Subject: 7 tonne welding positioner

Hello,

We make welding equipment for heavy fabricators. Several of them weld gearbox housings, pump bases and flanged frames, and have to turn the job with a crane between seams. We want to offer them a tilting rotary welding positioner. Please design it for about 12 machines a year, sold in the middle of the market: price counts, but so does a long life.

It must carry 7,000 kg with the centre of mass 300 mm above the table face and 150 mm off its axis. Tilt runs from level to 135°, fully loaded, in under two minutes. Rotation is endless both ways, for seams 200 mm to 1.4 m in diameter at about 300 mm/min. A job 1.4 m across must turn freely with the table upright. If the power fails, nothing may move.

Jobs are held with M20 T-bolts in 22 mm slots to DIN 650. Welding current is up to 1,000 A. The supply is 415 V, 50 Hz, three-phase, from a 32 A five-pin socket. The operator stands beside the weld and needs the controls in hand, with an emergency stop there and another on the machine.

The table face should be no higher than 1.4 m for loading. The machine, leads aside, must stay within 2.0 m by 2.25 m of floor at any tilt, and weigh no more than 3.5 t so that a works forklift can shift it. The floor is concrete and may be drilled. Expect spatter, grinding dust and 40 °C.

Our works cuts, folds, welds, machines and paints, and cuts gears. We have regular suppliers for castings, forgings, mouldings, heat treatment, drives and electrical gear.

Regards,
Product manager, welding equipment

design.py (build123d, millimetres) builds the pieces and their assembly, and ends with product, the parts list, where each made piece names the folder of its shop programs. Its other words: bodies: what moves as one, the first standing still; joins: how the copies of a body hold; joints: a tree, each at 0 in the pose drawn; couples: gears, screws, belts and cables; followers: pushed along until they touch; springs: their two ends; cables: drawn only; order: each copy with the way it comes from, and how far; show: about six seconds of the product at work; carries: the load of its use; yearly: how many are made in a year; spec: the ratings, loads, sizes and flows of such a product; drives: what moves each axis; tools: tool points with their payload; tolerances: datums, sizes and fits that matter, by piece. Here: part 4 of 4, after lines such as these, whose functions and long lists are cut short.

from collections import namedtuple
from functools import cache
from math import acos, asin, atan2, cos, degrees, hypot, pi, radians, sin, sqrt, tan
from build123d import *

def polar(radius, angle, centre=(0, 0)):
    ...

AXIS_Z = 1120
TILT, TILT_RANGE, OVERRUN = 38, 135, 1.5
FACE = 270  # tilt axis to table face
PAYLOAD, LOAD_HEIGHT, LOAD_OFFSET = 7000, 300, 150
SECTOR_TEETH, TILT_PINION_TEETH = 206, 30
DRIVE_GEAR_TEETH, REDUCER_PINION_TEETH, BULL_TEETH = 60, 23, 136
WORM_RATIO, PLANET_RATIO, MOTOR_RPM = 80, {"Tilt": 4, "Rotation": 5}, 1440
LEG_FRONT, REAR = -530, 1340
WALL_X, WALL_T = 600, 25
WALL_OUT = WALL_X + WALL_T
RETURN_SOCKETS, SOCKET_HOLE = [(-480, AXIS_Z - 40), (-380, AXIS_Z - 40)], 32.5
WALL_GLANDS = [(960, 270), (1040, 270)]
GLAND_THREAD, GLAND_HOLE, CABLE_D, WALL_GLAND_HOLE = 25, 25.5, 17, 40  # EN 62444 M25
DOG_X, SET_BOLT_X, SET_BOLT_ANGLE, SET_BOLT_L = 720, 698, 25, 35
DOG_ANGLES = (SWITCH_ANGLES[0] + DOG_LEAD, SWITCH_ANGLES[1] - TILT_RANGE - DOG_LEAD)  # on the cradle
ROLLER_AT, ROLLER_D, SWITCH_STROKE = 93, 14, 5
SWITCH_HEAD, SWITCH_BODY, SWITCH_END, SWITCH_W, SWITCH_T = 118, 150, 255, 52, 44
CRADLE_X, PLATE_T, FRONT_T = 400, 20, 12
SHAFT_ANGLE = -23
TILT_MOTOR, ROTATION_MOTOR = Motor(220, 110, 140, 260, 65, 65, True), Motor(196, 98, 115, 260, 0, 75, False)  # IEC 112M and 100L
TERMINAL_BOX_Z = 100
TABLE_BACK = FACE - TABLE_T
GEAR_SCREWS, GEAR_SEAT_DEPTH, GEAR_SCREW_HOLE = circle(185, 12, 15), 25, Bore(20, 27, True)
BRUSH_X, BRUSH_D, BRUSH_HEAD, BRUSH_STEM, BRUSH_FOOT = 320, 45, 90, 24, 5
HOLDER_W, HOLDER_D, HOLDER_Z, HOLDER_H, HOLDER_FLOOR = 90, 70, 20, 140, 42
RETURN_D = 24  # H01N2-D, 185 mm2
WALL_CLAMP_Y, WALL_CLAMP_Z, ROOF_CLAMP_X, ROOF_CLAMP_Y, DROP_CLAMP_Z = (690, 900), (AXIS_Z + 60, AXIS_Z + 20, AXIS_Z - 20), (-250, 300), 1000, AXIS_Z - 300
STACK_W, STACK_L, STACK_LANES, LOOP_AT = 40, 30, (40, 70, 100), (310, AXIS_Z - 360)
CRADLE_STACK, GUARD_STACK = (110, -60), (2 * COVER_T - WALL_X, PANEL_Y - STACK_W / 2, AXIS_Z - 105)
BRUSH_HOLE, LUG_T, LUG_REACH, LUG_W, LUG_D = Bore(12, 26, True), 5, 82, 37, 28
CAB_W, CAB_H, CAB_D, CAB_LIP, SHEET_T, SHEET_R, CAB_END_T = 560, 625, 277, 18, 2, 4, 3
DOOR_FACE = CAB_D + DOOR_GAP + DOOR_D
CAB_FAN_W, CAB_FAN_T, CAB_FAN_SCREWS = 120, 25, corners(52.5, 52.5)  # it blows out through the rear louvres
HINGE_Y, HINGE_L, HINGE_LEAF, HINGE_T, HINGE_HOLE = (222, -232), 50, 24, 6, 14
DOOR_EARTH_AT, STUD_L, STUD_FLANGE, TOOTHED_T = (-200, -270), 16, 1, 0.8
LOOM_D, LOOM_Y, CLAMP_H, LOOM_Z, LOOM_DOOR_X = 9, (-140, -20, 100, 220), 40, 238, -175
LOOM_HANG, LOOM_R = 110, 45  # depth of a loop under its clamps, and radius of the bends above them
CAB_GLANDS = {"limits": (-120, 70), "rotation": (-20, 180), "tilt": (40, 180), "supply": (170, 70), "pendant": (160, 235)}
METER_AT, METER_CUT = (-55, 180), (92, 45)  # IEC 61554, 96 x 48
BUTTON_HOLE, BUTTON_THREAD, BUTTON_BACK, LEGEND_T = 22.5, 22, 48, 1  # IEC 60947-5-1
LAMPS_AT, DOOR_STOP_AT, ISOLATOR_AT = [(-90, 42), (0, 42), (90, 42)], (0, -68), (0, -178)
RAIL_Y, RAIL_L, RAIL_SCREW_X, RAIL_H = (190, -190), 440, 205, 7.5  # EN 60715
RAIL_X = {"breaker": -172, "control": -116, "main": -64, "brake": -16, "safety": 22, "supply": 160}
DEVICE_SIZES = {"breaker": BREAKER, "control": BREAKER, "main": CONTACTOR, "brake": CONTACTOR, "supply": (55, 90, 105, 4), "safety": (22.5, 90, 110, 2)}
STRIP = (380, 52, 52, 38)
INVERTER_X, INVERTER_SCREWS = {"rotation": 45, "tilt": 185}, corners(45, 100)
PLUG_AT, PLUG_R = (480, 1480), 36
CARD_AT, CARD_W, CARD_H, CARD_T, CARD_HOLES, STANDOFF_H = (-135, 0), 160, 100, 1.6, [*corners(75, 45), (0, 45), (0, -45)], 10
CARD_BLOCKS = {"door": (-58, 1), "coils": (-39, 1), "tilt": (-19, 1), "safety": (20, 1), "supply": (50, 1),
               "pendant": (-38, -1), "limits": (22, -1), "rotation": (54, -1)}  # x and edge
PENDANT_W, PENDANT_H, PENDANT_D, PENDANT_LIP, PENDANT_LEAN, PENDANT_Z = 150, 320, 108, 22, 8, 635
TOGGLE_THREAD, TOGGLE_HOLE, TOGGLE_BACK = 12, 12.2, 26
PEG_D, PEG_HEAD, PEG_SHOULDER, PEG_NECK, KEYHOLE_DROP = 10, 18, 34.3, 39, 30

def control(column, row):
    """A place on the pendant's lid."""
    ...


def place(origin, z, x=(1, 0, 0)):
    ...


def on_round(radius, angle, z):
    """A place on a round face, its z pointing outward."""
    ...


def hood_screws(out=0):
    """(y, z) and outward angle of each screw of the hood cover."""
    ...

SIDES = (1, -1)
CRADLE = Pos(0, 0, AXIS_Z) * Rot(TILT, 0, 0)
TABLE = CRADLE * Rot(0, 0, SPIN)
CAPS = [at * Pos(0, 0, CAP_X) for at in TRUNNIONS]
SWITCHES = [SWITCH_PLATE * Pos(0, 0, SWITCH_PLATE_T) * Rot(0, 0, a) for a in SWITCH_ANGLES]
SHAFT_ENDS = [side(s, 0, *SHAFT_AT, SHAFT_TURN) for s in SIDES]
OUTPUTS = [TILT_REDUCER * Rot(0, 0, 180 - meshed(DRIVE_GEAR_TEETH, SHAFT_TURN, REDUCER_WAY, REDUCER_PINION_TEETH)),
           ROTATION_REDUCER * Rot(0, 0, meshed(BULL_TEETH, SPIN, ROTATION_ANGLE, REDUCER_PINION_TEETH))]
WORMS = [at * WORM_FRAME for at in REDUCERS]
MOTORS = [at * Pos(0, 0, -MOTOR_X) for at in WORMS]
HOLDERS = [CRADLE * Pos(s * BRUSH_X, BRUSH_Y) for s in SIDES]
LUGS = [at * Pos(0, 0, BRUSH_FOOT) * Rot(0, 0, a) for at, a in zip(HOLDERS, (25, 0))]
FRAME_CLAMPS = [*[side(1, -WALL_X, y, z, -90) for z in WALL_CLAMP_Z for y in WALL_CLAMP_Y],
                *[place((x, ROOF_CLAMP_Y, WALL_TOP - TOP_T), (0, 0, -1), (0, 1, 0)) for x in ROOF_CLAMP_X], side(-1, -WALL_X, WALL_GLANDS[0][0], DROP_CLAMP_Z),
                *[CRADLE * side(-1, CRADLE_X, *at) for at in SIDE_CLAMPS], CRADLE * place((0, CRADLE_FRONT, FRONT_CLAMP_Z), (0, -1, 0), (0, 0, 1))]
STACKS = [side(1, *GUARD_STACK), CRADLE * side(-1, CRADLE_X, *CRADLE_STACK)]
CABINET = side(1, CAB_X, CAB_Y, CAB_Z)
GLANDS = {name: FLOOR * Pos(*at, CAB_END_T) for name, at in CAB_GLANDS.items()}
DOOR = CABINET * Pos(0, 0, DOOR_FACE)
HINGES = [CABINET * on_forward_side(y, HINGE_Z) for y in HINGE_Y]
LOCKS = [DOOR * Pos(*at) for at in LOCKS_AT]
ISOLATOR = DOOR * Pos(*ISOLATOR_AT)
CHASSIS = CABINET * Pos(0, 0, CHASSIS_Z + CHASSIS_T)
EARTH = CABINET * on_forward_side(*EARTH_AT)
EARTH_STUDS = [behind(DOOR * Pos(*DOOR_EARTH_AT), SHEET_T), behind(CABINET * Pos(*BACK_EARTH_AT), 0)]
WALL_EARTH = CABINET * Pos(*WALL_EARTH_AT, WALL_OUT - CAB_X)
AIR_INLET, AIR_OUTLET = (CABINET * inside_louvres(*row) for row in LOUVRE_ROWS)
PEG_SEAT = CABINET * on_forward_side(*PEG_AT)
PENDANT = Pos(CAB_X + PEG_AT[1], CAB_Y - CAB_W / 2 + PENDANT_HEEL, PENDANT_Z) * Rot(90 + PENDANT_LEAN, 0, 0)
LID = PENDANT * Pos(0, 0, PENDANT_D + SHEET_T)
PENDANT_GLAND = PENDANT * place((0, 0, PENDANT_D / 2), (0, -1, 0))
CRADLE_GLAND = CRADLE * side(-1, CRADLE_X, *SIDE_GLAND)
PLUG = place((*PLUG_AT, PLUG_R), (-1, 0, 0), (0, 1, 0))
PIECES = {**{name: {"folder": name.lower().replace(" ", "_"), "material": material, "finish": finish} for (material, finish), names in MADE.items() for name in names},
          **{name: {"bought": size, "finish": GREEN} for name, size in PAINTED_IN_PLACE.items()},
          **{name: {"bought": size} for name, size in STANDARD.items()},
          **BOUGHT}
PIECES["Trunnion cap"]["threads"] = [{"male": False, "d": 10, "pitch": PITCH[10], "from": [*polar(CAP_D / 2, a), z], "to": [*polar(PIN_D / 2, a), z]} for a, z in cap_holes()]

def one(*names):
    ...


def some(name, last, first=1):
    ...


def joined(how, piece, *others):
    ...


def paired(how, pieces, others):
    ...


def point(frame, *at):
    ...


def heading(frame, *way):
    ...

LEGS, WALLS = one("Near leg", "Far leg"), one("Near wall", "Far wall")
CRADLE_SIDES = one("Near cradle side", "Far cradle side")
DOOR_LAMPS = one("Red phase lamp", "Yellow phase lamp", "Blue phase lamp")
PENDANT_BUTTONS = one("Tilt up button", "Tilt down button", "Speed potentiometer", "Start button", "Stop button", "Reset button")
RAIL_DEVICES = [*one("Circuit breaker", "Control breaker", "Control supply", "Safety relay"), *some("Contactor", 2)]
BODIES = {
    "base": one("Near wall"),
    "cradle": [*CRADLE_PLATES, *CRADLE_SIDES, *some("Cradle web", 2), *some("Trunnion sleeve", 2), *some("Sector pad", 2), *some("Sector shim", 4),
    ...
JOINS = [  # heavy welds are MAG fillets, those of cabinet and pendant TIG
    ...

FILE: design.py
    ["Faceplate-1", "Table band-1", "weld"], *joined("press", "Table hub-1", *some("Table dowel", 2)),
    *joined("press", "Cross shaft-1", *one("Tilt pinion", "Drive gear")),
    *paired("press", some("Reducer pinion", 2), one("Tilt worm wheel", "Rotation worm wheel")),
    *joined("press", "Spindle tube-1", *one("Upper bearing cup", "Lower bearing cup", "Spindle seal")), *joined("press", "Spindle-1", *one("Upper bearing cone", "Spindle plug")),
    *paired("press", some("Pinion key", 2), one("Tilt worm wheel", "Rotation worm wheel")),
    *joined("weld", "Cabinet shell-1", "Cabinet roof-1", "Cabinet floor-1", "Cabinet collar-1"), *joined("weld", "Pendant body-1", *some("Pendant side", 2)),
    *paired("weld", some("Cabinet sill", 2), one("Cabinet roof", "Cabinet floor")), *joined("weld", "Cabinet collar-1", *some("Cabinet sill", 2)),
    *joined("press", "Cabinet shell-1", *some("Hinge nut", 4)), *joined("press", "Cabinet door-1", *some("Hinge nut", 8, 5)),
    *joined("glue", "Cabinet shell-1", *some("Cable clamp", 4), "Filter mat-1"),
    *joined("glue", "Cabinet door-1", *some("Cable clamp", 8, 5), "Door gasket-1"),
    ["Cabinet door-1", "Earth stud-1", "weld"], *joined("press", "Pendant body-1", *some("Lid nut", 4)),

    *joined("snap", "DIN rail-1", *RAIL_DEVICES), ["DIN rail-2", "Terminal strip-1", "snap"], ["Cabinet door-1", "Speed display-1", "snap"],
]


# ---- Joints
def joint(name, on, frame, moves=None, way=(), **more):
    return {"name": name, "type": "hinge", "on": on, "moves": moves or name, "at": point(frame), "axis": heading(frame, *way), **more}


def couple(follows, drive, ratio, follower, driver, **more):
    return {"follows": follows, "drive": drive, "ratio": ratio, "between": [follower, driver], **more}


LEVEL, OVER = -TILT, TILT_RANGE - TILT
JOINTS = [
    joint("tilt", "base", CRADLE, "cradle", (1, 0, 0), range=[LEVEL, OVER]),
    joint("rotation", "cradle", TABLE, "table"),
    joint("cross shaft", "base", SHAFT_ENDS[0]),
    *[joint(f"{axis} {part}", on, frames[k], way=way) for k, (axis, on) in enumerate((("tilt", "base"), ("rotation", "cradle")))
      for part, frames, way in (("output", OUTPUTS, (0, 0, 2 * k - 1)), ("worm", WORMS, ()), ("rotor", MOTORS, ()))],
    # A brush rests on the table; it can be pushed back further, and follows 15 of wear
    *[joint(f"brush {k}", "cradle", at * Pos(0, 0, HOLDER_Z + HOLDER_H), type="slide", range=[-5, 0]) for k, at in enumerate(HOLDERS, 1)],
    *[joint(f"plunger {k}", "base", at * Pos(SWITCH_HEAD, 0, SWITCH_T / 2), way=(1, 0, 0), type="slide", range=[0, SWITCH_STROKE]) for k, at in enumerate(SWITCHES, 1)],
    joint("door", "base", HINGES[0] * Pos(0, 0, HINGE_T), way=(0, -1, 0), range=[0, 177], after={"lock 1": 90, "lock 2": 90}, holds_by="hand"),
    *[joint(f"lock {k}", "door", at, range=[0, 90], holds_by=[f"Lock spindle-{k}", f"Lock body-{k}"]) for k, at in enumerate(LOCKS, 1)],
    joint("isolator", "door", ISOLATOR, range=[0, 90], holds_by=one("Isolator handle", "Isolator plate")),
    # Lifted twice as far, the pendant comes off its peg and is held in the hand
    joint("pendant", "base", PEG_SEAT * Pos(0, 0, PEG_NECK), type="slide", axis=heading(PENDANT, 0, 1, 0), range=[0, KEYHOLE_DROP / 2], lifts_off=True),
]
COUPLES = [
    couple("cross shaft", "tilt", -SECTOR_TEETH / TILT_PINION_TEETH, "Tilt pinion-1", "Sector rim-1"),
    couple("tilt output", "cross shaft", -DRIVE_GEAR_TEETH / REDUCER_PINION_TEETH, "Reducer pinion-1", "Drive gear-1"),
    couple("rotation output", "rotation", -BULL_TEETH / REDUCER_PINION_TEETH, "Reducer pinion-2", "Bull gear-1"),
    *[link for axis in ("Tilt", "Rotation") for link in (
        couple(f"{axis.lower()} worm", f"{axis.lower()} output", WORM_RATIO, *one(f"{axis} worm", f"{axis} worm wheel"), unit=True),
        couple(f"{axis.lower()} rotor", f"{axis.lower()} worm", PLANET_RATIO[axis], *one(f"{axis} motor rotor", f"{axis} worm"), unit=True))],
]
WORM_SPEED = 6 * MOTOR_RPM / WORM_RATIO  # degrees a second
TILT_SPEED = WORM_SPEED / PLANET_RATIO["Tilt"] * REDUCER_PINION_TEETH / DRIVE_GEAR_TEETH * TILT_PINION_TEETH / SECTOR_TEETH
ROTATION_SPEED = WORM_SPEED / PLANET_RATIO["Rotation"] * REDUCER_PINION_TEETH / BULL_TEETH


# ---- Cables
def run(body, frame, *points):
    """Points of a cable's way in a frame; six numbers give its heading there too."""
    return [[body, point(frame, *p[:3]), *([heading(frame, *p[3:])] if p[3:] else [])] for p in points]


def cable(d, *runs, finish="black rubber"):
    return {"d": d, "finish": finish, "through": [stop for way in runs for stop in way]}


def through(body, gland, inward, outer=33):
    """Straight through a gland."""
    return run(body, gland, *[(0, 0, z, 0, 0, -inward) for z in (outer, -10)[::inward]])


WORLD = Location()
UP, DOWN, LEFT, RIGHT, OUT, IN = (0, 1, 0), (0, -1, 0), (-1, 0, 0), (1, 0, 0), (0, 0, 1), (0, 0, -1)
STRIP_Y, STRIP_DEPTH, STRIP_HALF, ENTRY_Z = RAIL_Y[1], STRIP[2], STRIP[1] / 2, 22
FLOOR_Z, EARTH_WIRE = CABLE_D / 2 + 1, "#9ac81e plastic"


def from_strip(name):
    """From the terminal strip out through a gland in the cabinet's floor."""
    x, z = CAB_GLANDS[name]
    start = (x, STRIP_Y, STRIP_DEPTH, *OUT) if z > 100 else (x, STRIP_Y - STRIP_HALF, ENTRY_Z, *DOWN)
    return run("base", CHASSIS, start) + through("base", GLANDS[name], -1)


def through_wall(k):
    y, z = WALL_GLANDS[k]
    return run("base", WORLD, (WALL_OUT + 10, y, z, *LEFT), (WALL_X - 10, y, z, *LEFT))


def backward(way):
    return [[body, at, *[[-v for v in heads] for heads in rest]] for body, at, *rest in way[::-1]]


def clamped(body, *numbers):
    return [stop for k in numbers for stop in run(body, FRAME_CLAMPS[k], (0, 0, CLAMP_H, *UP))]


def slack_loop(lane):
    """From the cradle's stacked clamp to the guard's, hanging behind the tilt axis; it lifts as the cradle tilts."""
    x, y, z = GUARD_STACK
    start, end, top = -CRADLE_X - STACK_LANES[lane], x + STACK_LANES[-1 - lane], WALL_CLAMP_Z[-1 - lane]
    return [*run("cradle", STACKS[1], *[(0, s * STACK_L / 2, STACK_LANES[lane], *UP) for s in (-1, 1)]),
            *run("base", WORLD, ((start + end) / 2, *LOOP_AT, *UP), (end, y, LOOP_AT[1] + y - LOOP_AT[0], *OUT),
                 *[(end, y, z + s * STACK_L / 2, *OUT) for s in (-1, 1)], (end, y + top - z - STACK_L / 2, top, *UP))]


def into_motor(body, frame, motor):
    return run(body, frame, (0, motor.d / 2 + 55, TERMINAL_BOX_Z, *DOWN))


def coil(centre, radius, turns):
    """Spare lead on the floor, each turn lying on the last."""
    return [(*polar(radius - 10 * (k % 3), -90 - 90 * k, centre), FLOOR_Z + 5 * k, *polar(1, 180 - 90 * k), 0) for k in range(4 * turns)]


def welding_return(k, way):
    """From a brush along the cradle, over the far trunnion, through its loop and along the far wall to its socket."""
    (socket_x, socket_z), lane = RETURN_SOCKETS[k], 2 - k
    over = [(-CRADLE_X - STACK_LANES[lane], *polar(CRADLE_STACK[0], angle), 0, *polar(1, angle - 90)) for angle in (135, 90, 45, 0)]
    return cable(RETURN_D, run(f"brush {k + 1}", LUGS[k], (-LUG_REACH, 0, -LUG_D / 2, *LEFT)), way, clamped("cradle", 9 + k), run("cradle", CRADLE, *over),
                 slack_loop(lane), clamped("base", 2 * k, 2 * k + 1), run("base", WORLD, (socket_x, REAR - 45, socket_z, *UP)))


def terminal(device, dx, end, z=ENTRY_Z):
    """Where a wire leaves the upper (1) or lower (-1) end of a device on the mounting plate."""
    x, y, half = {"strip": (0, STRIP_Y, STRIP_HALF), "card": (*CARD_AT, CARD_H / 2 - 6), **{axis: (x, 0, 90) for axis, x in INVERTER_X.items()},
                  **{name: (x, RAIL_Y[0], DEVICE_SIZES[name][1] / 2) for name, x in RAIL_X.items()}}[device]
    return x + dx, y + end * half, z, 0, end, 0


def on_card(block, dx=0):
    x, edge = CARD_BLOCKS[block]
    return terminal("card", x + dx, edge, STANDOFF_H + CARD_T + 5)


def arriving(stop):
    return *stop[:3], *[-v for v in stop[3:]]


def wire(d, start, end, *between):
    return cable(d, run("base", CHASSIS, start, *between, arriving(end)), finish="grey plastic")


def door_loom(k, start, *end):
    """From clamp to clamp in a hanging U, long enough to pass round the collar when the door is wide open."""
    y, x, door_z = LOOM_Y[k], SHEET_T + CLAMP_H - CAB_W / 2, -SHEET_T - CLAMP_H
    across = Vector(LOOM_DOOR_X - x, 0, DOOR_FACE + door_z - LOOM_Z)
    r = across.length / 2
    bight = CABINET * place(Vector(x, y - LOOM_HANG + r, LOOM_Z) + across / 2, across.cross(Vector(UP)), across)
    bend = [(*polar(r, angle), 0, *polar(1, angle + 90), 0) for angle in range(180, 361, 45)]
    return cable(LOOM_D, run("base", CHASSIS, *start), run("base", CABINET, (x, y + LOOM_R, LOOM_Z - LOOM_R, *OUT), (x, y, LOOM_Z, *DOWN)),
                 run("base", bight, *bend[:3]), run("door", bight, *bend[3:]),
                 run("door", DOOR, (LOOM_DOOR_X, y, door_z, *UP), (LOOM_DOOR_X + LOOM_R, y + LOOM_R, door_z, *RIGHT), *end), finish="grey plastic")


def chain(body, frame, spots):
    """A multicore lead from the back of one panel device to the next; a spot may name its own depth."""
    spots = [(*spot, -BUTTON_BACK)[:3] for spot in spots]
    return [cable(5, run(body, frame, (*a, *IN), ((a[0] + b[0]) / 2, (a[1] + b[1]) / 2, min(a[2], b[2]) - 22), (*b, *OUT)), finish="grey plastic")
            for a, b in zip(spots, spots[1:])]


# Rail 415 V, three phases and earth, 18 A, from the plug: strip, isolator, 25 A breaker, main contactor. From there one inverter feeds the tilt motor
#   (7.5 A, tilt cable) and the other the rotation motor (5 A, rotation cable), so neither depends on the socket's phase order.
#   The 4 A breaker feeds the phase lamps, the control supply and, by the brake contactor and two cores of the tilt cable, the brake.
#   Cabinet and door have an earth stud and the frame an earth bolt; the cradle is earthed by its motor's cable.
# Rail 24 V DC, 5 A, from the control supply: logic card, contactor coils, display, the cabinet's fan, the rotation motor's fan (1 A, a pair in the rotation cable;
#   another pair takes its thermistor to the inverter), and by the pendant lead all buttons and lamps.
#   Each emergency stop opens both channels of the safety relay, which is wired through the card's terminals. Two of its contacts hold the main and the
#   brake contactor, and the third the safe-torque-off inputs of both inverters; it resets only once the main contactor has dropped.
#   Both final limits hold the card's master relay, in series with the contactors' coils; the tilt inverter's relay
#   lifts the brake only once the motor has torque. Each limit switch (conduit) first breaks its own direction and lights the lamp, and one degree on
#   drops the master relay; with Reset held the table is driven back. The table tilts while a button is held.
#   Start latches rotation the way that the toggle is set; Stop, the toggle's middle and either relay each end it until Start is pressed again.
# Rail 10 V, 5 mA, from the rotation inverter by the strip: the speed knob and the display's signal.
# Welding return, 2 x 600 A: brushes, two cables of 185 mm2, sockets at the rear. Only the brushes cross the endless axis.
CABLES = [
    cable(CABLE_D, from_strip("supply"), run("base", WORLD, (750, 1250, 170), (720, 1380, 40), (600, PLUG_AT[1], 25, *LEFT)), run("base", PLUG, (0, 0, 0, *OUT))),
    cable(CABLE_D, from_strip("tilt"), run("base", WORLD, (880, 1045, 250), (810, 1040, 175, *LEFT), (715, 1040, 245)), through_wall(1),
          run("base", WORLD, (200, 1000, 350, *LEFT)), into_motor("base", MOTORS[0], TILT_MOTOR)),
    cable(CABLE_D, backward(into_motor("cradle", MOTORS[1], ROTATION_MOTOR)), run("cradle", CRADLE, (-165, 320, -255), (-215, 410, -190), (-265, 540, -30)),
          run("cradle", CRADLE_GLAND, (0, 0, -40, *OUT)), through("cradle", CRADLE_GLAND, -1), run("cradle", CRADLE, (-490, 540, 40, *DOWN)),
          clamped("cradle", 11), run("cradle", CRADLE, (-CRADLE_X - CLAMP_H, 180, 25, *DOWN)), slack_loop(0), clamped("base", 4, 5),
          run("base", WORLD, (-470, ROOF_CLAMP_Y, AXIS_Z - 15, *RIGHT)), clamped("base", 6, 7), run("base", WORLD, (510, 975, AXIS_Z - 40)), clamped("base", 8),
          run("base", WORLD, (520, WALL_GLANDS[0][0], 345, *IN)), backward(through_wall(0)),
          run("base", WORLD, (725, 950, 240), (820, 880, 165), (935, 860, 150), (985, 935, 180), (935, 985, 255)), backward(from_strip("rotation"))),
    cable(6, run("cradle", MOTORS[1], (0, ROTATION_MOTOR.d / 2 + 30, TERMINAL_BOX_Z + 50, *OUT), (0, ROTATION_MOTOR.d / 2 + 30, ROTATION_MOTOR.body + 10, *OUT),
                 (0, ROTATION_MOTOR.d / 2, ROTATION_MOTOR.body + 40, *DOWN))),
    cable(CABLE_D, from_strip("limits"), run("base", WORLD, (760, 880, 215), (720, 810, 160), (685, 730, 225), (640, 640, 280), (640, 560, 420), (660, 440, 650), (700, 285, 840)),
          run("base", SWITCHES[1], (SWITCH_END + 18, 0, SWITCH_T / 2, *LEFT))),
    cable(8, run("base", SWITCHES[0], (SWITCH_END + 18, 0, SWITCH_T / 2, *RIGHT), (SWITCH_END + 45, -30, SWITCH_T / 2, *DOWN)),
          run("base", SWITCHES[1], (SWITCH_END - 12, SWITCH_W / 2, SWITCH_T / 2, *DOWN))),
    cable(CABLE_D, from_strip("pendant"),
          run("base", WORLD, (1030, 1170, 235), (1130, 1140, 130), (1185, 1065, 30), (1185, 985, 60), (1195, 1030, 150), (1255, 1160, 175), (1335, 1200, 140),
              (1400, 1120, 70), (1415, 950, 20), (1345, 805, FLOOR_Z), (1195, 740, FLOOR_Z), *coil((920, 890), 150, 3), (985, 770, 75), (890, 700, 110), (845, 685, 260)),
          through("pendant", PENDANT_GLAND, 1, 133), run("pendant", PENDANT, (0, 40, PENDANT_D / 2, *UP))),
    welding_return(0, [*run("cradle", CRADLE, (150, -448, -12, *LEFT)), *clamped("cradle", 12), *run("cradle", CRADLE, (-300, -450, -55, *LEFT), (-425, -395, -65))]),
    welding_return(1, run("cradle", CRADLE, (-476, -326, -9, *UP), (-458, -278, -10, 6, 7, 0))),
    door_loom(0, [terminal("strip", -180, 1)], (-38, ISOLATOR_AT[1] + 15, -55, *RIGHT)),
    door_loom(1, [terminal("breaker", -15, -1)], (-85, -20, -30, *DOWN), (-85, -100, -22, *DOWN), (-38, ISOLATOR_AT[1] + 30, -22, *RIGHT)),
    door_loom(2, [terminal("control", -15, -1), (-160, 105, 60, -1, 0, 1)], (-35, 90, -115), (*LAMPS_AT[1], -BUTTON_BACK, *OUT)),
    door_loom(3, [terminal("strip", -168, 1, 45), (-175, 60, 115, *UP)], (METER_AT[0] - 20, METER_AT[1] + METER_CUT[1] / 2, -52, *DOWN)),
    *chain("door", DOOR, LAMPS_AT),
    *chain("door", DOOR, [(*METER_AT, -70), DOOR_STOP_AT]),
    *chain("pendant", LID, [*[control(*spot) for spot in ((1, -2), (-1, -2), (-1, -1), (1, -1), (0, 0), (1, 2), (-1, 2))],
                            (*control(-1, 1), -25), (*control(1, 1), -SHEET_T - TOGGLE_BACK)]),
    cable(5, run("pendant", PENDANT, (0, 40, PENDANT_D / 2, *UP)), run("pendant", LID, (*control(0.5, -1.6), -75), (*control(1, -2), -BUTTON_BACK, *OUT)), finish="grey plastic"),
    *[wire(7, terminal(a, -8, end, z), terminal(b, 8, end, z), ((RAIL_X[a] + RAIL_X[b]) / 2, RAIL_Y[0] + end * rise, z, *RIGHT)) for a, b, end, rise, z in (
        ("breaker", "control", 1, 75, 20), ("breaker", "main", 1, 90, 35), ("control", "brake", -1, 72, 32))],
    wire(5, terminal("control", 8, -1, 45), terminal("supply", -12, -1, 45), (-70, 120, 45, *RIGHT), (110, 120, 45, *RIGHT)),
    wire(7, terminal("main", 12, -1, 58), terminal("rotation", -20, 1, 70), (-15, 120, 64, *RIGHT)),
    wire(7, terminal("main", -2, -1, 60), terminal("tilt", -20, 1, 100), (-25, 115, 90, *RIGHT), (130, 122, 100, *RIGHT)),
    wire(7, terminal("tilt", -20, -1, 70), terminal("strip", CAB_GLANDS["tilt"][0], 1), (105, -128, 45, *LEFT)),
    wire(7, terminal("rotation", -20, -1, 70), terminal("strip", CAB_GLANDS["rotation"][0], 1)),
    wire(5, terminal("brake", -12, -1, 20), terminal("strip", CAB_GLANDS["tilt"][0] - 15, 1), (-32, 60, 25, *DOWN), (-30, -100, 12, *DOWN), (0, -135, 12, *RIGHT)),
    wire(4, terminal("supply", 10, -1, 12), on_card("supply"), (130, 128, 12, *LEFT), (-50, 100, 12, *LEFT)),
    wire(4, terminal("supply", -22, -1, 25), terminal("strip", 115, 1), (115, 85, 25, *DOWN), (115, -85, 25, *DOWN)),
    cable(4, run("base", CHASSIS, terminal("supply", 15, 1, 45), (215, 255, 100, *OUT)), run("base", AIR_OUTLET, (-30, CAB_FAN_W / 2, CAB_FAN_T / 2, *DOWN)), finish="grey plastic"),
    wire(4, terminal("main", -14, -1, 12), on_card("coils")),
    wire(5, terminal("safety", 0, -1, 33), on_card("safety"), (-30, 104, 33, *LEFT)),
    wire(5, on_card("tilt"), terminal("tilt", 30, 1, 125), (-110, 95, 70), (-20, 112, 120, *RIGHT), (180, 122, 125, *RIGHT)),
    wire(4, terminal("brake", 16, -1, 50), terminal("tilt", 10, 1, 80), (35, 128, 75, *RIGHT), (165, 120, 80, *RIGHT)),
    wire(5, terminal("rotation", 30, -1, 90), terminal("strip", 85, 1)),
    wire(5, on_card("door"), terminal("strip", -160, 1), (-212, 70, 30, *LEFT), (-232, 0, 35, *DOWN), (-215, -90, 35)),
    wire(4, on_card("rotation"), terminal("rotation", 10, -1, 90), (10, -125, 85, *RIGHT)),
    wire(7, on_card("pendant"), terminal("strip", -150, 1)), wire(5, on_card("limits"), terminal("strip", CAB_GLANDS["limits"][0], 1)),
    cable(5, run("base", CHASSIS, terminal("strip", -180, -1)), run("base", EARTH, (0, 0, -16, *OUT)), finish=EARTH_WIRE),
    cable(5, run("base", EARTH, (0, 0, -16, *IN)), run("base", CABINET, (-150, -285, 220, *RIGHT)),
          run("door", DOOR, (-150, -275, -45, *LEFT), (*DOOR_EARTH_AT, -SHEET_T - STUD_L, *OUT)), finish=EARTH_WIRE),
    cable(5, run("base", EARTH_STUDS[1], (-4, 0, STUD_L - 4, *LEFT)), run("base", WALL_EARTH, (7, 0, 4, *LEFT)), finish=EARTH_WIRE),
]


# ---- Order of assembly
def put(names, way=None, travel=60, **more):
    return {"put": [names] if isinstance(names, str) else names, **({"from": list(way), "travel": travel} if way else {}), **more}


def group(name, *steps):
    return {"group": name, "steps": list(steps)}


def back(way):
    return [-v for v in way]


def each_side(*names, travel=60, inward=False):
    """The near copy and the far copy of each piece, along the tilt axis."""
    return [put(f"{name}-{k}", (-s if inward else s, 0, 0), travel) for name in names for k, s in zip((1, 2), SIDES)]


def screwed(name, frames, first=1, travel=50):
    return [put(f"{name}-{k}", heading(at), travel) for k, at in enumerate(frames, first)]


def pinion_steps(k, way):
    return [put(f"Pinion key-{k}", heading(OUTPUTS[k - 1], 1, 0, 0), 20), put(f"Reducer pinion-{k}", way, 90),
            put(f"End plate-{k + 2}", way, 20), put(f"End bolt, thread lock-{k + 2}", way, 45)]


def drive_parts(axis):
    return one(*[f"{axis} {part}" for part in ("reducer case", "worm wheel", "worm", "motor stator", "motor rotor", "fan cowl")])


X, Y, Z = (1, 0, 0), (0, 1, 0), (0, 0, 1)
NORMAL, ALONG, LID_WAY = heading(CRADLE), heading(CRADLE, *UP), heading(LID)
ORDER = [
    *[group(f"wall {k}", put(wall), put(f"Wall flange-{k}", (s, 0, 0), 100)) for k, wall, s in zip((1, 2), WALLS, SIDES)],
    group("base", put("Near leg-1"), put(some("Cross member", 3), back(X), 100), put("Far leg-1", back(X), 100), put(some("Foot", 6), back(Z)),
          put(some("Nose end", 2), back(Y)), put(some("Nose top", 2), Z), put("@wall 1", Z), put("Front panel-1", back(X)), put(some("Bed stand", 2), Z, 400), put("Drive bed-1", Z, 400),
          put("Stop block-1", back(X)), put(some("Stop gusset", 4), back(X), 120), put("@wall 2", back(X), 100),
          put(some("Frame cable clamp", 6), X), put(some("Cabinet post", 4), X), put("Top plate-1", Z),
          *screwed("Frame cable clamp", FRAME_CLAMPS[6:9], 7)),
    put("@base"), put("Data plate-1", X), *each_side("Lifting eye"), *each_side("Lifting eye nut", inward=True),
    put(some("Wall grommet", 2), X), *each_side("Trunnion housing", inward=True),
    *[put([f"Trunnion bearing outer ring-{k}", f"Trunnion bearing inner ring-{k}"], (-s, 0, 0), 70) for k, s in zip((1, 2), SIDES)],
    put(some("Return socket", 2), Y), put(some("Return socket nut", 2), path=[[0, -750, 0], [0, 0, 400]]),
    group("tilt drive", put([*drive_parts("Tilt"), "Tilt brake-1"]), *pinion_steps(1, back(X))),
    put(some("Reducer shim", 4), path=[[0, 0, 450], [0, -500, 0]]), put("@tilt drive", path=[[0, 0, 70], [120, 0, 0], [0, 950, 0]]),
    put([*some("Tilt reducer bolt", 4), *some("Tilt reducer dowel", 2)], path=[[0, 0, 450], [0, -500, 0]]),
    group("cross shaft", put("Cross shaft-1"), put("Distance tube-1", X, 950), put(some("Shaft key", 2), heading(SHAFT_ENDS[0], 1, 0, 0), 20),
          put("Tilt pinion-1", X, 230), put("Drive gear-1", back(X), 230),
          *[put([f"Shaft bearing inner ring-{k}", f"Shaft bearing outer ring-{k}"], (s, 0, 0)) for k, s in zip((1, 2), SIDES)]),
    put("@cross shaft", path=[[0, 0, 100], [0, -300, 600]]), *each_side("End plate", "End bolt, thread lock", "Bearing housing", travel=100),
    put(some("Housing screw", 6), X), put(some("Housing screw", 12, 7), back(X)),
    group("gear guard", put("Gear guard-1"), put("Stacked cable clamp-1", back(Y))),
    put("@gear guard", path=[[20, 0, 0], [0, -900, 0]]), put(some("Gear guard screw", 4), X),
    group("sector", put("Sector web-1"), put("Sector rim-1", X, 100), put(some("Sector edge", 2), X, 100), put("Sector guard-1", X), put(some("Guard screw", 7), X)),
    group("cradle", put("Cradle top-1"), put("Spindle tube-1", back(NORMAL)), put("Cradle bottom-1", back(NORMAL)), put("Cradle bulkhead-1", ALONG),
          *each_side("Cradle web"), *[put(name, (s, 0, 0)) for name, s in zip(CRADLE_SIDES, SIDES)],
          *each_side("Trunnion sleeve", travel=180), put("Cradle front-1", back(ALONG)),
          put(some("Sector pad", 2), X), put("Stacked cable clamp-2", back(X)),
          *screwed("Frame cable clamp", FRAME_CLAMPS[9:], 10), put("Pinion guard-1", NORMAL), put("Cable gland-6", back(X)),
          # The spindle is pressed through the upper cone with 30 kN, less than half of the payload.
          put(one("Upper bearing cup", "Upper bearing cone"), NORMAL, 80), put("Spindle seal-1", NORMAL), put("Spindle-1", NORMAL, 450),
          put(one("Lower bearing cup", "Lower bearing cone"), back(NORMAL), 100), put(one("Spindle locknut", "Spindle plug"), back(NORMAL)),
          put("Spindle cover-1", back(NORMAL)), put([*some("Spindle cover screw", 6), "Grease nipple-1"], back(NORMAL)),
          put([*drive_parts("Rotation"), "Rotation fan-1"], back(NORMAL), 400), put(some("Rotation reducer bolt", 6), NORMAL), *pinion_steps(2, NORMAL),
          put("Hood cover-1", heading(CRADLE, 0, 1, -1)),
          *screwed("Hood screw", [CRADLE * place((0, 0, 0), (0, *polar(1, a))) for _, a in hood_screws() for _ in SIDES]),
          put(some("Brush holder", 2), back(ALONG)), put(some("Brush holder washer", 4), back(ALONG)),
          put(some("Brush holder screw", 4), back(ALONG), 100), put(some("Brush spring", 2), NORMAL, 110),
          put(some("Return brush", 2), NORMAL, 170), put(some("Return lug", 2), back(NORMAL)), put(some("Lug bolt, thread lock", 2), back(NORMAL)),
          put(some("Sector shim", 4), X), put("@sector", X, 110), put(some("Sector washer", 4), X), put(some("Sector bolt", 4), X, 80)),
    # The cradle comes in 30 toward the far wall, to pass the stop block, and then slides over and into mesh.
    put("@cradle", path=[[0, *polar(-36, SHAFT_ANGLE)], [-30, 0, 0], [0, *polar(-1200, SHAFT_ANGLE)]]),
    put(some("Trunnion ring", 2), Z, 170), *each_side("Trunnion pin", travel=260), put(some("Pin screw, thread lock", 2), NORMAL),
    # Once the mesh is set, the cradle is tilted until each dowel's place stands clear of the wall, and it is reamed there.
    put(some("Sector dowel", 2), path=[[105, 0, 0], [0, -700, -300]]),
    group("table", put("Faceplate-1"), put("Table band-1", back(NORMAL)), put("Table hub-1", back(NORMAL), 110), put("Bull gear-1", back(NORMAL)),
          put(some("Bull gear screw, thread lock", len(GEAR_SCREWS)), back(NORMAL), 140), put(some("Table dowel", 2), NORMAL, 90)),
    put("@table", NORMAL, 160), put(some("Table screw, thread lock", 6), NORMAL, 150),
    *each_side("Trunnion cap", travel=110), *each_side("Trunnion cap screw"), *screwed("Cap set bolt, thread lock", [at * on_round(0, SET_BOLT_ANGLE, 0) for at in CAPS]),
    *screwed("Dog nut", [CAPS[0] * on_round(0, a, 0) for a in DOG_ANGLES]), *screwed("Trip dog", [CAPS[0] * on_round(0, a, 0) for a in DOG_ANGLES]),
    group("limits", put("Switch plate-1"), *[put([f"Limit switch-{k}", f"Limit switch plunger-{k}"], X) for k in (1, 2)],
          put(some("Limit switch screw", 4), X, 70), put(some("Limit switch washer", 4), back(X)), put(some("Limit switch nut, thread lock", 4), back(X))),
    put(some("Switch post", 2), X), put("@limits", X), put(some("Switch post screw", 2), X, 140),
    put(some("Cabinet insulator", 4), X), put("Earth toothed washer-4", X), put("Earth bolt-2", X),
    group("cabinet", put("Cabinet shell-1"), put("Cabinet roof-1", Z), put("Cabinet floor-1", back(Z)),
          put(some("Cabinet sill", 2), X), put("Cabinet collar-1", X), put(some("Hinge nut", 4), Y),
          put("Earth bolt-1", back(Y)), put("Earth toothed washer-1", Y), put("Earth nut-1", Y),
          *[put(name, back(X)) for name in ("Earth stud-2", "Earth toothed washer-3", "Earth nut-3")],
          put("Cable hook-1", back(Z)), put(some("Hook screw", 2), back(Z), 15), put(some("Hook nut", 2), Z),
          put(some("Cable gland", 5), back(Z)), put(some("Gland nut", 5), Z),
          put("Peg washer-1", back(Y)), put("Pendant peg-1", back(Y)), put("Peg washer-2", Y), put("Peg screw-1", Y)),
    put("@cabinet", X), put(some("Cabinet nut", 4), X),
    group("switchgear", put("Mounting plate-1"), put(some("DIN rail", 2), X), put(some("Rail screw", 4), X), put([*RAIL_DEVICES, "Terminal strip-1"], X),
          put(one("Inverter", "Tilt inverter"), X), put(some("Inverter screw", 8), X), put(some("Card standoff", 6), X), put("Logic card-1", X), put(some("Card screw", 6), X)),
    put("@switchgear", X, 300), put(some("Cabinet nut", 8, 5), X), put(some("Cabinet eye", 2), Z), put(some("Cabinet eye nut", 2), back(Z)),
    put([*some("Cable clamp", 4), "Filter mat-1"], Y), put("Cabinet fan-1", path=[[0, -45, 0], [300, 0, 0]]),
    put(some("Cabinet fan screw", 4), Y), put(some("Cabinet fan nut", 4), path=[[0, -20, 0], [300, 0, 0]]),
    group("door", put("Cabinet door-1"), put(some("Hinge nut", 8, 5), Y), put("Earth stud-1", back(X)), put(["Door gasket-1", *some("Cable clamp", 8, 5)], back(X)),
          put("Earth toothed washer-2", back(X)), put("Earth nut-2", back(X)),
          *[put([f"Hinge frame leaf-{k}", f"Hinge door leaf-{k}"], back(Y)) for k in (1, 2)], put(some("Hinge screw", 8, 5), back(Y)),
          *[put([f"Lock body-{k}", f"Lock spindle-{k}"], X) for k in (1, 2)], put(some("Lock nut", 2), back(X)), put(some("Lock cam", 2), back(X)),
          put(some("Lock screw", 2), back(X)), put("Speed display-1", X, 80), put(some("Legend plate", 4), X), put([*DOOR_LAMPS, "Emergency stop button-1"], X),
          put(some("Button nut", 4), back(X)), put("Isolator switch-1", back(X)), put(one("Isolator plate", "Isolator handle"), X), put(some("Isolator screw", 2), X)),
    put("@door", path=[[0, -11.5, 0], [100, 0, 0]]), put(some("Hinge screw", 4), back(Y)),
    group("pendant lid", put("Pendant lid-1"), put([*PENDANT_BUTTONS, "Emergency stop button-2", "Limit lamp-1"], LID_WAY),
          put([*some("Button nut", 11, 5), "Limit lamp nut-1", "Direction switch-1"], back(LID_WAY)), put("Direction switch nut-1", LID_WAY)),
    group("pendant", put("Pendant body-1"), put(some("Lid nut", 4), path=[[-10 * v for v in LID_WAY], [PENDANT_W, 0, 0]]), *each_side("Pendant side"),
          put("Pendant gland-1", heading(PENDANT_GLAND)), put("Gland nut-6", back(heading(PENDANT_GLAND)), 20),
          put("@pendant lid", LID_WAY), put(some("Lid screw, thread lock", 4), LID_WAY)),
    put("@pendant", path=[[KEYHOLE_DROP * v for v in heading(PENDANT, *UP)], [0, -60, 0]]),
    put("Rear cover-1", Y), put(some("Rear cover screw", 8), Y), put("Supply plug-1", Z),
]

WEIGHT, LOAD_AT = round(9.81 * PAYLOAD), polar(LOAD_OFFSET, 45)

product = {
    "name": "Tilting rotary welding positioner, 7 t",
    "yearly": 12,
    "pieces": PIECES,
    "bodies": BODIES,
    "joins": JOINS,
    "joints": JOINTS,
    "couples": COUPLES,
    "followers": [*[{"joint": f"brush {k}", "between": [f"Return brush-{k}", "Faceplate-1"], "toward": 1} for k in (1, 2)],
                  *[{"joint": f"plunger {k}", "between": [f"Limit switch plunger-{k}", f"Trip dog-{k}"], "toward": -1} for k in (1, 2)]],
    "springs": [{"copy": f"Brush spring-{k}", "from": ["cradle", point(at, 0, 0, HOLDER_Z + HOLDER_FLOOR)],
                 "to": [f"brush {k}", point(at, 0, 0, TABLE_BACK - BRUSH_HEAD)]} for k, at in enumerate(HOLDERS, 1)],
    # Through the self-locking worms 38% of the motors' torque reaches the axes: 53 and 13.1 kN m. The tilt inverter's overload trip is set to 83% of that
    # and its torque limit to 125%, which gears, shrink fits and stop bear; the rotation inverter's limit is 150%.
    "drives": [{"joint": "tilt", "by": one("Tilt motor stator", "Tilt motor rotor"), "rated": 44000, "peak": 66000, "speed": round(TILT_SPEED, 1), "brake": True},
               {"joint": "rotation", "by": one("Rotation motor stator", "Rotation motor rotor"), "rated": 13000, "peak": 19500, "speed": round(ROTATION_SPEED, 1)}],
    # The load's centre stands LOAD_HEIGHT above this point, as under "loads"
    "tools": [{"on": "Faceplate-1", "at": point(TABLE, *LOAD_AT, FACE), "payload_kg": PAYLOAD}],
    "carries": [{"on": ["Faceplate-1"], "newtons": WEIGHT}],
    "cables": CABLES,
    "order": ORDER,
    "tolerances": {"together": [["Faceplate", "Table hub"], ["Sector web", "Sector pad"]]},  # the sector once its mesh is set; so are the drive bed and the reducer's foot
    "show": [{"move": {"tilt": LEVEL}, "seconds": 1.5}, {"move": {"tilt": 45 - TILT, "rotation": 90}, "seconds": 1.5},
             {"move": {"rotation": 270}, "seconds": 2, "steady": True}, {"move": {"tilt": OVER}, "seconds": 2},
             {"move": {"tilt": 0, "rotation": 360}, "seconds": 2}],
    "spec": {"grams": 3100000, "volts": 415, "watts": 6000,  # the mass is an estimate, and the power is what the two motors give
             "loads": [{"on": "Faceplate-1", "newtons": WEIGHT, "way": back(Z), "at": point(TABLE, *LOAD_AT, FACE + LOAD_HEIGHT)}]},
}
